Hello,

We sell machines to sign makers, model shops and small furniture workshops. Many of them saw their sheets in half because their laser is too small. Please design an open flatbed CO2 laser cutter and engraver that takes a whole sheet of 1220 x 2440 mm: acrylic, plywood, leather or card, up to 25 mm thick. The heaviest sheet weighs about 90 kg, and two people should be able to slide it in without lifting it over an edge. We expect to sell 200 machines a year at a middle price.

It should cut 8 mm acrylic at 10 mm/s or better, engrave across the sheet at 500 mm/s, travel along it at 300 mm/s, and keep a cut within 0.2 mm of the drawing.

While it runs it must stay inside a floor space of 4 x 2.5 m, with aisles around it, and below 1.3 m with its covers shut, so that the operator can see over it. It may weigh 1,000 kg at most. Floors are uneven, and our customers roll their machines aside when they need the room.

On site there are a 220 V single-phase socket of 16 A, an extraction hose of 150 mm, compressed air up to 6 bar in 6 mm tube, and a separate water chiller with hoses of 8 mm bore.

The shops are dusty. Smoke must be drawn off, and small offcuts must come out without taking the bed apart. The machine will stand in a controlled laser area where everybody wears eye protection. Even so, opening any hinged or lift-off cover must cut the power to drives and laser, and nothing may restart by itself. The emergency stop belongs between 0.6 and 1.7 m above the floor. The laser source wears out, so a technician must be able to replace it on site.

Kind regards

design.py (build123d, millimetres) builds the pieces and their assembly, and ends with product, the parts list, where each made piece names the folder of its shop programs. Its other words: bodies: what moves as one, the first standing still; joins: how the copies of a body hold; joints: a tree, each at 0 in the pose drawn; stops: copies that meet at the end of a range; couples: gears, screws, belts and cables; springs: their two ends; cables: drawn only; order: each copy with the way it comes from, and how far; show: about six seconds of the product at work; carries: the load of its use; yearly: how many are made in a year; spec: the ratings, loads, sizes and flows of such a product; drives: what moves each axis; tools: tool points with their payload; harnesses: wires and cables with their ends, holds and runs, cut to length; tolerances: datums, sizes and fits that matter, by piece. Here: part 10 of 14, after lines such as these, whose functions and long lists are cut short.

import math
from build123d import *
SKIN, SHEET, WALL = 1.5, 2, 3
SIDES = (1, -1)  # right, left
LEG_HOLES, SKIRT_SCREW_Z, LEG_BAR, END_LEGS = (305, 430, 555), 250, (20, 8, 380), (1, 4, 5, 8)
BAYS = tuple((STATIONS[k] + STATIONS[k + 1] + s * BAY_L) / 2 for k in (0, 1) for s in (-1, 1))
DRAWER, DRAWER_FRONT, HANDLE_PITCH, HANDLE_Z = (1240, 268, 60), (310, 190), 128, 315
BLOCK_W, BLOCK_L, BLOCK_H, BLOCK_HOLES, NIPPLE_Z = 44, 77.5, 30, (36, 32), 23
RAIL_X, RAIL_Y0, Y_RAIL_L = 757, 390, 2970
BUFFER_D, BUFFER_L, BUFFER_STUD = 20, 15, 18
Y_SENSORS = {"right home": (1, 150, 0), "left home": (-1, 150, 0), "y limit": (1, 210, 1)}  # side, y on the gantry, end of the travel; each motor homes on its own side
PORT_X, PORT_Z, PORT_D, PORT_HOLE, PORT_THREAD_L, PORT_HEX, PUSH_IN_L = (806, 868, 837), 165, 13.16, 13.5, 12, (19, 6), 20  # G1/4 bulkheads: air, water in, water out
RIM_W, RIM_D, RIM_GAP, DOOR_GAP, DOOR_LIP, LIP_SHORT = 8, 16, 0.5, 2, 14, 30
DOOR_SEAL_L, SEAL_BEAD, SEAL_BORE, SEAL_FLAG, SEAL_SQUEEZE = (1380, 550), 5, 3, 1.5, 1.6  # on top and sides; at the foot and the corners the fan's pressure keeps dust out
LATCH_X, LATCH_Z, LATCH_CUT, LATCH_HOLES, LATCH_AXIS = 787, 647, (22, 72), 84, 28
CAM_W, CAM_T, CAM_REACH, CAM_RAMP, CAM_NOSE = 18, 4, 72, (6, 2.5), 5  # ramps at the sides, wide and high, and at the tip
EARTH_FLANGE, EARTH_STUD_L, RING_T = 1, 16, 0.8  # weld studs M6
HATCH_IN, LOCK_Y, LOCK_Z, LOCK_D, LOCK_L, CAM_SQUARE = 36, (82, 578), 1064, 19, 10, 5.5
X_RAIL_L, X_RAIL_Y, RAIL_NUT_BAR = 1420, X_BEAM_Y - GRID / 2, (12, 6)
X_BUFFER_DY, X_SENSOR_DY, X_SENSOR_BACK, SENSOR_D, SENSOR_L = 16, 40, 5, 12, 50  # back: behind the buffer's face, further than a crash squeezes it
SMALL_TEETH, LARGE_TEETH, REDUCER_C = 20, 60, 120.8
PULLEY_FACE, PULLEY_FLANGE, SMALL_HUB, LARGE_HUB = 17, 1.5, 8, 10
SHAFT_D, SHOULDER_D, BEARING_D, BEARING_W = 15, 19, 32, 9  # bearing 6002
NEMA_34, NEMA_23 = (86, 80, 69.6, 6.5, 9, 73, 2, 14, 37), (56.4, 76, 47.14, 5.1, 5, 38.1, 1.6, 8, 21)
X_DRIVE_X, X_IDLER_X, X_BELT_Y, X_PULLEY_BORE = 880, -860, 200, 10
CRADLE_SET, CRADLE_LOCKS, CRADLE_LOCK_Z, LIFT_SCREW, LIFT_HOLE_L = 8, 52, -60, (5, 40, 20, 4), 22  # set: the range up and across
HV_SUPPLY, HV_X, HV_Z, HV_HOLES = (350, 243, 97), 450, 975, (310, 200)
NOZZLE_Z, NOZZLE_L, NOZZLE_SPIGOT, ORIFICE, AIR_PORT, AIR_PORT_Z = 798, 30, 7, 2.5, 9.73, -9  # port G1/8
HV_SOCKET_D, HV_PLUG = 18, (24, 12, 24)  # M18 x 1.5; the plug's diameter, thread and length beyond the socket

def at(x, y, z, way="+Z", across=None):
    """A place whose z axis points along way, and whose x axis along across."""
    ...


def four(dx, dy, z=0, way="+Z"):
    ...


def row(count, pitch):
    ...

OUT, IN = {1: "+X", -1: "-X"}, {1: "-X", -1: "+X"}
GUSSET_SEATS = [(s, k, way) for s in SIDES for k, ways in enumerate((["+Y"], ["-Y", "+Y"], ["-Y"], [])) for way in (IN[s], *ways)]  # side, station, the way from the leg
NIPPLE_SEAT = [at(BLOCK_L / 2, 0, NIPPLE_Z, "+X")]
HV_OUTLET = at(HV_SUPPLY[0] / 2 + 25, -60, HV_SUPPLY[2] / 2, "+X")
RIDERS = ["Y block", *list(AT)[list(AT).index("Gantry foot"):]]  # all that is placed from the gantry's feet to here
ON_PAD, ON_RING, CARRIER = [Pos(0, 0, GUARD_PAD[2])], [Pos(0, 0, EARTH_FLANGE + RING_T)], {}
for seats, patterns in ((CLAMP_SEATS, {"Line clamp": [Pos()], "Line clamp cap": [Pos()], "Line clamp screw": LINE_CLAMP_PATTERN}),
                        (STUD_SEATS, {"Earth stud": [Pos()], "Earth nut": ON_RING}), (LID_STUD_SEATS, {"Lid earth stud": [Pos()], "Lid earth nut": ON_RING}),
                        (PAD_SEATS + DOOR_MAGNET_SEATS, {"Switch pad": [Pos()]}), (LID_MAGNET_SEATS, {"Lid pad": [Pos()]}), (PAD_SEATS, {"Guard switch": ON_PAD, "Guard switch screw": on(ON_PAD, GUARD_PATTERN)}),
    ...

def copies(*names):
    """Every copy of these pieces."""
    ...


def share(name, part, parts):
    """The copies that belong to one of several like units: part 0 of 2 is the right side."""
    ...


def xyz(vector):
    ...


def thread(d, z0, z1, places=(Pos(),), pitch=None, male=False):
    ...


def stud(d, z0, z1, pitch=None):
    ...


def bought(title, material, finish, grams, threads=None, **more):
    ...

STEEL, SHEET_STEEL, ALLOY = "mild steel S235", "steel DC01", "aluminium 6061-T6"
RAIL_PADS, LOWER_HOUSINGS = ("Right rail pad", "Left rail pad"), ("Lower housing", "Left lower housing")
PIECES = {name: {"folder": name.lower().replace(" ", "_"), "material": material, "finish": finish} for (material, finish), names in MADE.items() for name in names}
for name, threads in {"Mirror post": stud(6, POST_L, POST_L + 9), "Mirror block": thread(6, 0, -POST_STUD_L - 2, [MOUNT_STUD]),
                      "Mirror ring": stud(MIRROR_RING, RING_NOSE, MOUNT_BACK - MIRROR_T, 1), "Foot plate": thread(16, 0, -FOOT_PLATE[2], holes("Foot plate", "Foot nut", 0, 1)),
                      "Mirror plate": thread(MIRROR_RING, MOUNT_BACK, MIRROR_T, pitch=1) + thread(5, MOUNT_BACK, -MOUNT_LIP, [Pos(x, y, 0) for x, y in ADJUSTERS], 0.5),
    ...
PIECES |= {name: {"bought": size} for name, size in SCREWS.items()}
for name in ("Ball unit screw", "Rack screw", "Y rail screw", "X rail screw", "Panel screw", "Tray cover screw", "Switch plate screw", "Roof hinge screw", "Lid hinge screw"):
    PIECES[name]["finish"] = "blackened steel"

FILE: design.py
Y_GUIDE, X_GUIDE = (f"profile rail and carriage 20, standard, {length} long, 17.8 kN" for length in (Y_RAIL_L, X_RAIL_L))
Y_MOTOR, X_MOTOR = "hybrid stepper motor NEMA 34, 80 long, shaft 14 with key, 4.5 N m, 5.5 A, socket JST VH 5", "hybrid stepper motor NEMA 23, 76 long, shaft 8 with flat, 1.9 N m, 2.8 A, socket JST VH 5"
CASTOR, TORQUE_HINGE = "heavy-duty swivel castor, plate 100 x 85 x 4, nylon wheel 100 x 38, 300 kg", "adjustable torque hinge 50 x 50, centre knuckle, set to 4 N m, for M5"
LATCH, LOCK = "flush lever latch 28 x 98 with push button", "wing cam lock 19 x 10"
STOP, TUBE_TITLE = "emergency stop operator 22, latching mushroom head 40", "CO2 laser tube 180 W, glass, 80 x 1850, water cooled, 30 kV 32 mA, with leads and potted anode boot"
PANEL, ROCKER, BREAKER = "laser controller keypad with colour display, 24 V 3 W", "rocker switch 250 V 16 A, spring return, 22 x 28.5", "circuit breaker 2-pole C16 400 V, terminals IP2X"
BLOCK_THREADS = thread(5, 0, -6, four(*BLOCK_HOLES, BLOCK_H)) + thread(6, 0, -8, NIPPLE_SEAT)
PULLEY = "timing pulley HTD 5M, {} teeth, 15 mm belt, bore {}"
hub_thread = lambda bore, hub_d, hub_l: thread(4, bore / 2, hub_d / 2, [at(0, 0, hub_l / 2, "+Y")])
PIECES |= {
    "Y rail": bought(Y_GUIDE, "bearing steel", "ground steel", 6490), "Y block": bought(Y_GUIDE, "bearing steel", "ground steel", 300, BLOCK_THREADS),
    "X rail": bought(X_GUIDE, "bearing steel", "ground steel", 3140), "X block": bought(X_GUIDE, "bearing steel", "ground steel", 300, BLOCK_THREADS),
    "Rack": bought("rack module 1.5, straight, 22 x 25 x 2800, drilled", "steel C45", "steel", 11080),
    "Y motor": bought(Y_MOTOR, "laminated steel", "black paint", 2170), "Y motor shaft": bought(Y_MOTOR, "stainless steel 303", "ground steel", 130),
    "X motor": bought(X_MOTOR, "laminated steel", "black paint", 1015), "X motor shaft": bought(X_MOTOR, "stainless steel 303", "ground steel", 35),
    "Large pulley": bought(PULLEY.format(LARGE_TEETH, "15, keyway, hub 32"), ALLOY, "aluminium", 370, hub_thread(SHAFT_D, 32, LARGE_HUB)),
    "Y motor pulley": bought(PULLEY.format(SMALL_TEETH, "14, keyway"), ALLOY, "aluminium", 37, hub_thread(NEMA_34[7], 25, SMALL_HUB)),
    "X motor pulley": bought(PULLEY.format(SMALL_TEETH, 8), ALLOY, "aluminium", 43, hub_thread(NEMA_23[7], 23, SMALL_HUB)),
    "X drive pulley": bought(PULLEY.format(SMALL_TEETH, X_PULLEY_BORE), ALLOY, "aluminium", 41, hub_thread(X_PULLEY_BORE, 23, SMALL_HUB)),
    "Idler pulley": bought("idler pulley HTD 5M, 20 teeth, 15 mm belt, needle bearing, bore 10", ALLOY, "aluminium", 48),
    "Reducer belt": bought("timing belt round-tooth 5 mm, 15 wide, endless, 450 long, 90 teeth", "rubber", "black rubber", 23, flexible=True),
    "X belt": bought("timing belt round-tooth 5 mm, 15 wide, 3580 long, 716 teeth", "rubber", "black rubber", 182, flexible=True),
    "Bearing outer ring": {"bought": "BEARING 6002"}, "Bearing inner ring": {"bought": "BEARING 6002"},
    "Shaft key": bought("parallel key DIN6885 A 5 x 5 x 20, steel C45", "steel C45", "steel", 3.7),
    "Bearing circlip": bought("bore circlip DIN 472 32 x 1.2, groove 33.7 x 1.3", "spring steel", "blackened spring steel", 2.3),
    "End washer": bought("large or penny washer M5, 20 x 1.2, zinc steel", "zinc steel", "zinc steel", 2.8),
    **dict.fromkeys(("Y plate washer", "X plate washer", "Cradle washer"), {"bought": "ISO7089 M6"}), "Stand washer": {"bought": "ISO7089 M8"}, "Saddle dowel": {"bought": "ISO2338 6x24"}, "Foot dowel": {"bought": "ISO2338 6x24"},
    "Lens seal": {"bought": "ORING 17x1.5"}, "Lid buffer nut": {"bought": "ISO4032 M6"}, "Band washer": {"bought": "ISO7089 M3"},
    **dict.fromkeys(("Y grease nipple", "X grease nipple"), bought("straight grease nipple M6 for a size 20 rail block", "zinc steel", "zinc steel", 3.1, stud(6, -5.5, 0))),
    **{name: bought("drag chain 35 x 75 inside, R 150, travel 2530", "PA6", "black plastic", grams) for name, grams in (("Y cable chain", 1850), ("Y chain upper run", 1450))},
    **{name: bought("drag chain 15 x 30 inside, R 38, travel 1320", "PA6", "black plastic", grams) for name, grams in (("X cable chain", 220), ("X chain upper run", 80))},
    "Y buffer": bought("rubber buffer stop 25 x 25 M6, one stud 18 mm", "rubber", "black rubber", 24, stud(6, 0, -BUFFER_STUD)),
    **dict.fromkeys(("X buffer", "Lid buffer"), bought("rubber buffer stop 20 x 15 M6, one stud 18 mm", "rubber", "black rubber", 13, stud(6, 0, -BUFFER_STUD))),

    **{name: bought(f"inductive sensor M12 x 50, {reach}, PNP 24 V", "brass", "nickel", 25, stud(SENSOR_D, 4, 42, 1))
       for name, reach in (("Y sensor", "flush, 4 mm"), ("X sensor", "non-flush, 10 mm on all metals"))},  # the Y dogs are steel, the carriage is aluminium
    "Sensor nut": bought("sensor lock nut M12 x 1", "brass", "nickel", 4, thread(SENSOR_D, 0, 4, pitch=1)),
    "Slot nut": bought("T-slot nut for profile, slot 8, M8, slide-in, steel", "mild steel", "zinc steel", 11, thread(8, 0, -6)),
    **{name: bought(f"shoulder screw 6 x {long}, M5", "alloy steel", "blackened steel", 4, stud(5, 0, -6)) for name, long in (("Door pivot", 5), ("Stay pin", 6))},
    "Idler axle": bought("shoulder screw 10 x 30, M8, ISO 7379, 12.9", "alloy steel", "blackened steel", 33, stud(8, 0, -13)),
    "Levelling foot": bought("levelling foot M16 x 125, base 80, 1000 kg", "mild steel", "zinc steel", 520, stud(16, 35, 160)), "Foot nut": {"bought": "ISO4032 M16"},
    "Castor fork": bought(CASTOR, "zinc steel", "zinc steel", 850), "Castor wheel": bought(CASTOR, "PA6", "black plastic", 330),
    "Ball unit": bought("ball transfer unit, ball 15, two-hole flange, 15 kg", "zinc steel", "chrome", 38),
    "Drawer handle": bought("bow handle 128, tapped M5", "aluminium", "black paint", 48, thread(5, 0, 10, [Pos(x, 0, 0) for x in row(2, HANDLE_PITCH)])),
    "Hinge fixed leaf": bought(TORQUE_HINGE, "zinc die-cast", "black paint", 70), "Hinge moving leaf": bought(TORQUE_HINGE, "zinc die-cast", "black paint", 49),
    **dict.fromkeys(("Tray nut", "Tray lid nut", "Well nut", "Unit nut"), {"bought": "CLINCH M4"}), "Wall nut": {"bought": "CLINCH M5"},
    "Beam washer": bought("wedge lock washer pair M8, 13.5 x 2.5", "zinc steel", "zinc steel", 1.5), "Skirt washer": bought("serrated lock washer DIN 6798 A M6", "spring steel", "zinc steel", 0.4),
    **dict.fromkeys(("Hood washer", "Roof washer"), bought("serrated lock washer DIN 6798 A M5", "spring steel", "zinc steel", 0.3)),
    "Roof hinge nut": {"bought": "CLINCH M5"}, "Lid hinge nut": {"bought": "CLINCH M5"}, "Breaker stud": {"bought": "STUD M4x10"}, "Breaker nut": {"bought": "ISO4032 M4"},
    "Latch body": bought(LATCH, "zinc die-cast", "chrome", 130, thread(4, 0, 5.2, [Pos(0, y, 0) for y in row(2, LATCH_HOLES)])), "Latch lever": bought(LATCH, "zinc die-cast", "chrome", 26, thread(4, 0.2 - RIM_D - CAM_T, 8 - RIM_D)),
    "Latch cam": bought("latch cam 70 x 4, straight with ramps, square 5.5", "zinc steel", "zinc steel", 38), "Lock cam": bought("latch cam 40, offset 7, square 5.5", "zinc steel", "zinc steel", 13),
    "Lock barrel": bought(LOCK, "zinc die-cast", "chrome", 26, stud(LOCK_D, 0, -10, 1)), "Lock wing": bought(LOCK, "zinc die-cast", "chrome", 28, thread(4, 0.2 - LOCK_L - SHEET, 8 - LOCK_L)),
    "Lock nut": bought("cam lock nut M19 x 1", "zinc steel", "zinc steel", 3.2, thread(LOCK_D, 0, 3, pitch=1)),
    "Water bulkhead": bought("bulkhead hose fitting G1/4, two tails for hose of 8", "brass", "brass", 34, stud(PORT_D, 0, -PORT_THREAD_L, 1.337)),
    "Air bulkhead": bought("bulkhead push-in union G1/4, tube 6", "brass", "nickel brass", 30, stud(PORT_D, 0, -PORT_THREAD_L, 1.337)),
    "Hose end": bought("silicone hose 12 x 8, the end of it that lies on a tail", "silicone", "blue rubber", 1.3, flexible=True),  # one piece with its hose
    "Hose clip": bought("spring band hose clip 12, stainless", "stainless steel", "stainless steel", 1.3),
    "Bulkhead nut": bought("lock nut G1/4", "brass", "brass", 5, thread(PORT_D, 0, 5, pitch=1.337)),
    "Air elbow": bought("push-in elbow G1/8, tube 6, 10 bar", "PBT", "blue plastic", 9, stud(AIR_PORT, 0, -5, 0.907)),
    "Laser tube": bought(TUBE_TITLE, "glass", "clear", 3900), "Tube end": bought(TUBE_TITLE, "stainless steel", "stainless steel", 150),
    "Tube liner": bought("EPDM sponge strip 20 x 5, self-adhesive", "foam", "black rubber", 6),
    "Lift screw": bought("knurled thumb screw M5 x 40, low, head 20 x 4", "zinc steel", "zinc steel", 16, stud(5, 0.4, LIFT_SCREW[1])),
    "Mirror": bought("molybdenum laser mirror 25 x 3", "molybdenum", "chrome", 15), "Lens": bought("zinc selenide lens 20, focus 50.8", "glass", "amber glass", 3.7),
    "Mirror adjuster": bought("fine adjusting screw M5 x 0.5 x 22, knurled", "brass", "brass", 11, stud(5, 0.4, 22, 0.5)),
    "Adjuster nut": bought("knurled lock nut M5 x 0.5", "brass", "brass", 2, thread(5, 0, 3, pitch=0.5)),
    "Mirror spring": bought("compression spring 0.9 x 6.5, free length 12, 4 working coils", "spring steel", "steel", 0.5),
    "Door spring": bought("extension spring 3.2 x 28, free length 130, 26 coils, initial tension 45 N", "spring steel", "zinc steel", 135),
    "Focus screw": bought("knurled thumb screw M5 x 12", "brass", "brass", 13, stud(5, 0.4, 12)),
    "Red pointer": bought("red dot laser module 650 nm, 5 V 5 mW, 10 x 35", "aluminium", "red paint", 8),
    "Keypad": bought(PANEL, "ABS", "white plastic", 310), "Keypad display": bought(PANEL, "glass", "#8fa3b5 plastic", 25), "Keypad key": bought(PANEL, "PET", "#4f9a62 plastic", 0.3),
    "Stop button": bought(STOP, "PA6", "yellow plastic", 14, stud(22, -0.5, -13, 1.5)), "Stop button head": bought(STOP, "PA6", "red plastic", 14),
    "Stop contacts": bought("contact block 2 NC with fixing ring 22, 240 V 6 A", "PA6", "grey plastic", 32, thread(22, 0, 11, pitch=1.5)),
    "Stop legend": bought("emergency stop disc 60, hole 22.3", "PC", "yellow plastic", 3),
    "Rocker switch": bought(ROCKER, "PA6", "black plastic", 12), "Rocker": bought(ROCKER, "PC", "red plastic", 2),
    "Main breaker": bought(BREAKER, "PA6", "white plastic", 215), "Breaker toggle": bought(BREAKER, "PA6", "red plastic", 4),
    "Breaker frame": bought("snap-in panel frame for two modules", "PA6", "black plastic", 8),
    "Contactor": bought("contactor 3-pole 18 A with NC mirror contact, coil 24 V 5 W with suppressor diode, terminals IP2X", "PA6", "grey plastic", 480), "Terminal": bought("rail distribution block, 6 ways of 4 mm2, 32 A, IP2X; the earth blocks bond to the rail", "PA6", "grey plastic", 55),
    "Rail end stop": bought("end stop for DIN rail 35", "PA6", "grey plastic", 9),
    "Wire duct": bought("slotted wire duct 60 x 80, 1320 long", "PVC", "grey plastic", 580), "Wire duct cover": bought("wire duct cover 60, 1320 long", "PVC", "grey plastic", 230),
    "Tie mount": bought("self-adhesive cable tie mount 20 x 20", "PA6", "white plastic", 0.8),
    "Earth stud": bought("earthing stud M6 x 16 for stud welding, flange 14", "mild steel", "copper", 4.5, stud(6, EARTH_FLANGE, EARTH_STUD_L)), "Earth nut": {"bought": "ISO4032 M6"},
    "Lid earth stud": bought("earthing stud M6 x 16 for stud welding, flange 14, AlMg3", "aluminium 5052-H32", "aluminium", 1.6, stud(6, EARTH_FLANGE, EARTH_STUD_L)), "Lid earth nut": {"bought": "ISO4032 M6"},
    "Grommet": bought("push-in grommet, hole 20, bore 12, panel 1.5", "rubber", "black rubber", 2, flexible=True),
    "Edge trim": bought("edge trim 5 x 4.4 for sheet of 2, 250 long", "rubber", "black rubber", 4, flexible=True),
    "Guard switch": bought("coded magnetic safety switch, two contacts 30 V 0.4 A, on within 5, off beyond 15, socket M8", "PBT", "red plastic", 14),
    "Guard magnet": bought("coded actuating magnet, cased, for two screws M3", "PBT", "red plastic", 15),
    "Safety relay": bought("safety relay 24 V 3 W, three two-channel inputs, monitored reset, feedback loop, two safety contacts 4 A", "PA6", "yellow plastic", 350),
    "Flow switch": bought("water flow switch, closes above 2 l/min, 30 V 0.5 A, barbs 9, socket M8", "PP", "black plastic", 45), "Flow switch nut": {"bought": "ISO4032 M4"},
    "HV plug": bought("screw plug 50 kV, M18 x 1.5, moulded onto the anode lead", "PBT", "white plastic", 14, thread(HV_SOCKET_D, -HV_PLUG[1], 0, pitch=1.5)),
    "Anode cap": bought(TUBE_TITLE, "silicone", "red rubber", 42), "Board standoff": {"bought": "STANDOFF M3x12"},
    "Breaker rail": bought("DIN rail 35 x 7.5, 40 long", "mild steel", "zinc steel", 14), "DIN rail": bought("DIN rail 35 x 7.5, 300 long", "mild steel", "zinc steel", 105),
    "Mains gland": bought("cable gland M20 x 1.5, cable 10 to 14", "brass", "nickel", 42, stud(20, 0, -8, 1.5)), "Mains gland nut": bought("gland lock nut M20 x 1.5", "brass", "nickel", 6, thread(20, 0, 4, pitch=1.5)),
    "Signal gland": bought("cable gland M16 x 1.5, cable 5 to 10", "PA6", "black plastic", 7, stud(16, 0, -8, 1.5)),
    "Plate stud": {"bought": "STUD M6x16"}, "Plate nut": {"bought": "ISO4032 M6"}, "Cabinet washer": bought("serrated lock washer DIN 6798 A M8", "spring steel", "zinc steel", 0.8),
    "Stay washer": bought("nylon shim washer 12.5 x 6.2 x 0.5, self-adhesive", "PA6", "white plastic", 0.05), "Friction washer": bought("nylon washer 14 x 6.2 x 1", "PA6", "white plastic", 0.14),
    "Disc spring": bought("disc spring DIN 2093 C 12.5 x 6.2 x 0.35, free height 0.8", "spring steel", "blackened spring steel", 0.25),
    **{f"{place} door seal": bought(f"self-adhesive P seal 13 x 5, EPDM foam, {length} long", "foam", "black rubber", round(0.015 * length)) for place, length in zip(("Top", "Side"), DOOR_SEAL_L)},
    "Mains plug": bought("moulded plug CEE 7/7 of the mains cord, 16 A", "PVC", "black plastic", 45), "Gland nut": bought("gland lock nut M16 x 1.5", "PA6", "black plastic", 1.5, thread(16, 0, 5, pitch=1.5)),
    "USB socket": bought("panel coupler USB A, 22 mm", "PA6", "black plastic", 16, stud(22, 0, -14, 1)), "LAN socket": bought("panel coupler RJ45, 22 mm", "PA6", "black plastic", 16, stud(22, 0, -14, 1)),
    "Socket nut": bought("panel nut M22 x 1", "PA6", "black plastic", 1, thread(22, 0, 4, pitch=1)),
    "Filter fan": bought("cabinet filter fan 148, snap-in, 24 V 5 W, 55 m3/h", "ABS", "light grey plastic", 420), "Outlet filter": bought("cabinet outlet filter 148, snap-in", "ABS", "light grey plastic", 150),
    "Controller": bought("laser motion controller, 4 axes, 24 V 12 W", "steel", "black paint", 650),
    "Stepper driver": bought("stepper driver 20 to 80 V, 6 A", "aluminium", "black paint", 570),
    "Motor supply": bought("enclosed power supply 220 V to 48 V 600 W", "aluminium", "aluminium", 950),
    "Control supply": bought("enclosed power supply 220 V to 24 V 108 W, terminals IP2X", "aluminium", "aluminium", 340),
    "Mains filter": bought("mains filter 250 V 16 A, terminals IP2X", "steel", "zinc steel", 260),
    "Laser supply": bought("CO2 laser power supply 220 V 1100 W, 40 kV 38 mA, with fans", "aluminium", "black paint", 5200, thread(5, 0, 10, four(*HV_HOLES)) + thread(HV_SOCKET_D, 0, -15, [HV_OUTLET], 1.5, male=True)),
}

# ================================================================ Bodies, joins and joints
SIDE_NAMES = ("right", "left")
MOUNT_PARTS = ("Mirror", "Mirror block", "Mirror plate", "Mirror ring", "Mirror adjuster", "Adjuster nut", "Mirror spring", "Spring screw")
SHAFTS = copies("Pinion shaft", "X shaft")
MOTOR_SHAFTS, MOTOR_PULLEYS = copies("Y motor shaft", "X motor shaft"), copies("Y motor pulley", "X motor pulley")
DRIVE_NAMES = ("right y", "left y", "x")
BODIES = {}
for k, name in enumerate(DRIVE_NAMES):
    BODIES[f"{name} shaft"] = [SHAFTS[k]] + [c for piece in ("Bearing inner ring", "Bearing spacer", "Large pulley", "Shaft key", "Hub set screw", "End washer", "End screw") for c in share(piece, k, 3)]
    BODIES[f"{name} rotor"] = [MOTOR_SHAFTS[k], MOTOR_PULLEYS[k], f"Pulley set screw-{k + 1}"]
BODIES["x shaft"] += ["X drive pulley-1", "Pulley set screw-4"]
BODIES["idler"] = ["Idler pulley-1"]
BODIES["carriage"] = copies("X block", "X grease nipple", "Carriage plate", "X block screw", "Belt clamp", "Belt clamp screw", "Head tube", "Head screw", "Focus screw", "X chain upper run", "X chain end screw")
BODIES["carriage"] += [c for piece in MOUNT_PARTS for c in share(piece, 2, 3)]
BODIES["barrel"] = copies("Lens barrel", "Lens", "Lens seal", "Lens ring", "Nozzle", "Air elbow", "Pointer holder", "Red pointer", "Holder set screw")
for k, name in enumerate(("Front lid", "Rear lid")):
    BODIES[name.lower()] = copies(name) + [c for piece in ("Hinge moving leaf", "Lid hinge screw", "Lid hinge nut") for c in share(piece, k, 2)]
for k, side in enumerate(SIDE_NAMES):
    BODIES[f"{side} end door"] = [c for piece in ("End door", "Door hook", "Lock barrel", "Lock nut") for c in share(piece, k, 2)]
    BODIES[f"{side} latch"] = [f"Latch {part}-{k + 1}" for part in ("lever", "cam", "cam screw")]
for k in range(len(BAYS)):
    BODIES[f"drawer {k + 1}"] = [c for piece in ("Scrap drawer", "Drawer front", "Drawer handle", "Handle screw") for c in share(piece, k, len(BAYS))] + [f"Drawer stop-{k + 1 + len(BAYS)}"]
BODIES |= {f"lock {n}": [f"Lock {part}-{n}" for part in ("wing", "cam", "cam screw")] for n in range(1, 5)}
BODIES["cabinet door"] = copies("Cabinet door", "Door rib", "Door band", "Band washer", "Band screw", "Door stay", "Door pivot", "Stay pin", "Latch body", "Latch screw", "Spring post") + share("Anchor screw", 1, 2)
BODIES["cabinet door"] += copies("Stay washer", "Friction washer", "Disc spring")
BODIES["stop button"], BODIES["mains plug"] = ["Stop button head-1"], ["Mains plug-1"]
BODIES = {"frame": ["Sill-1"], "gantry": [c for c in copies(*RIDERS) if not any(c in body for body in BODIES.values())]} | BODIES
for body in BODIES.values():
    body += [fitting for fitting, carrier in CARRIER.items() if carrier in body]


def joined(how, name, *hosts):
    """The copies of a piece, shared out evenly over the copies that carry them."""
    parts, carriers = copies(name), copies(*hosts)
    return [[part, carriers[k * len(carriers) // len(parts)], how] for k, part in enumerate(parts)]


def spans(name, *hosts):
    """Each copy of a piece, welded to each of these copies."""
    return [[part, host, "weld"] for part in copies(name) for host in hosts]


SIDE_BEAMS = ("Right side beam", "Left side beam")
JOINS = spans("Tie", *copies("Sill")) + spans("Cross beam", *copies(*SIDE_BEAMS)) + spans("Centre beam", "Cross beam-2", *copies("End wall"))
JOINS += [[dog, copies(*SIDE_BEAMS)[SIDES.index(s)], "weld"] for dog, (s, _, _) in zip(copies("Sensor dog"), Y_SENSORS.values())]
JOINS += spans("Scrap box", "Sill-2", "Fume duct-1") + spans("Fume duct", *copies("Tie")[1:]) + spans("Cabinet back", "Cabinet shell-1", "Cabinet floor-1") + spans("Cabinet rim", "Cabinet shell-1", "Cabinet floor-1")
JOINS += spans("Floor rib", "Cabinet floor-1", *copies("Hinge cheek"))
JOINS += [[bar, f"Leg-{n}", "weld"] for bar, n in zip(copies("Leg nut bar"), END_LEGS)]
JOINS += [[wall, f"Cross beam-{n}", "weld"] for wall, n in zip(copies("End wall", "Sling lug") + [f"Hopper slope-{k}" for k in (1, 4, 5, 8)], (1, 3, 1, 1, 4, 4, 1, 2, 2, 3))]
JOINS += [[f"Hopper slope-{k}", f"Hopper slope-{k + 1}", "weld"] for k in (2, 6)]  # back to back, they form a ridge
JOINS += [[end, beam, "weld"] for end, beam in zip(copies("Hopper end"), len(BAYS) * copies(*SIDE_BEAMS))]
for gusset, (s, k, way) in zip(copies("Gusset"), GUSSET_SEATS):
    JOINS += [[gusset, host, "weld"] for host in (share("Leg", SIDES.index(s), 2)[k], f"Cross beam-{k + 1}" if way == IN[s] else copies(*SIDE_BEAMS)[SIDES.index(s)])]
for how, pairs in {
    "weld": [("Leg", "Sill"), ("Leg", *SIDE_BEAMS), ("Foot plate", "Sill"), *zip(RAIL_PADS, SIDE_BEAMS), ("Rack ledge", *SIDE_BEAMS),
             ("Drawer runner", "Scrap box"), ("Drawer keeper", "Scrap box"), ("Drawer stop", "Scrap box", "Scrap drawer"), ("Switch bracket", "Upper housing"),
             ("Fume guard", "Fume duct"), ("Door rib", "Cabinet door"), ("Door hook", "End door"), ("Hinge cheek", "Cabinet back"),
             ("Scrap box top", "Scrap box"), ("Hopper slope", "Scrap box"), ("Duct cap", "Fume duct"), ("Drawer front", "Scrap drawer"), ("Exhaust spigot", "Rear cover"), ("Tray shelf", "Chain tray"),
             ("Tray end", "Chain tray"), ("Chain nut plate", "Tray shelf"), ("Cabinet floor", "Cabinet shell"), ("Keypad pod", "Cabinet shell"), ("Switch well", "Cabinet shell"), ("Hinge cheek", "Cabinet floor"), ("Door stay", "Cabinet door"),
             ("Breaker rail", "Breaker bracket"), ("Upper housing", *LOWER_HOUSINGS), ("Outer wall", "Upper housing"), ("Outer wall", *LOWER_HOUSINGS), ("Housing nut bar", "Upper housing")],
    "press": [("Tray nut", "Chain tray"), ("Well nut", "Switch well"), ("Unit nut", "Mounting plate"),
              ("Roof hinge nut", "Hood roof"), ("Lid hinge nut", "Front lid", "Rear lid"), ("Breaker stud", "Switch well"), ("Bearing outer ring", "Bearing housing"), ("Bearing inner ring", "Pinion shaft", "X shaft"),
              ("Saddle dowel", "Gantry cheek"), ("Foot dowel", "Gantry cheek"), ("Tray lid nut", "Tray lid"), ("Wall nut", "Inner wall"), ("Plate stud", "Cabinet back"), ("Board standoff", "Hood partition")],
    "snap": [("Keypad", "Keypad pod"), ("Rocker switch", "Switch plate"), ("Breaker frame", "Switch plate"), ("Filter fan", "Cabinet shell"), ("Outlet filter", "Cabinet shell"), ("Main breaker", "Breaker rail"), ("Contactor", "DIN rail"), ("Terminal", "DIN rail"),
             ("Bearing circlip", "Bearing housing"), ("Rail end stop", "DIN rail"), ("Wire duct cover", "Wire duct"), ("Grommet", "Hood partition"), ("Edge trim", "Cabinet back")],
    "clamp": [("Tube liner", "Tube strap"), ("Hose end", "Hose clip")],
    "glue": [("Tube liner", "Laser tube"), ("Tube end", "Laser tube"), ("Anode cap", "Tube end"), ("Top door seal", "Cabinet rim"), ("Side door seal", "Cabinet rim"), ("Duct gasket", "Rear cover"), ("Stay washer", "Door stay")],
}.items():
    JOINS += [join for pair in pairs for join in joined(how, *pair)]
JOINS += [[c, CARRIER[c], how] for how, names in (("weld", ("Earth stud", "Lid earth stud", "Switch pad", "Lid pad")), ("glue", ("Tie mount",)), ("press", ("Hose end",))) for c in copies(*names)]


def joint(name, kind, on_body, place, limits=None, moves=None, **more):
    """A joint about, or along, the z axis of a place."""
    return {"name": name, "type": kind, "on": on_body, "moves": moves or name, "at": xyz(place.position), "axis": xyz(place.z_axis.direction), **({"range": limits} if limits else {}), **more}
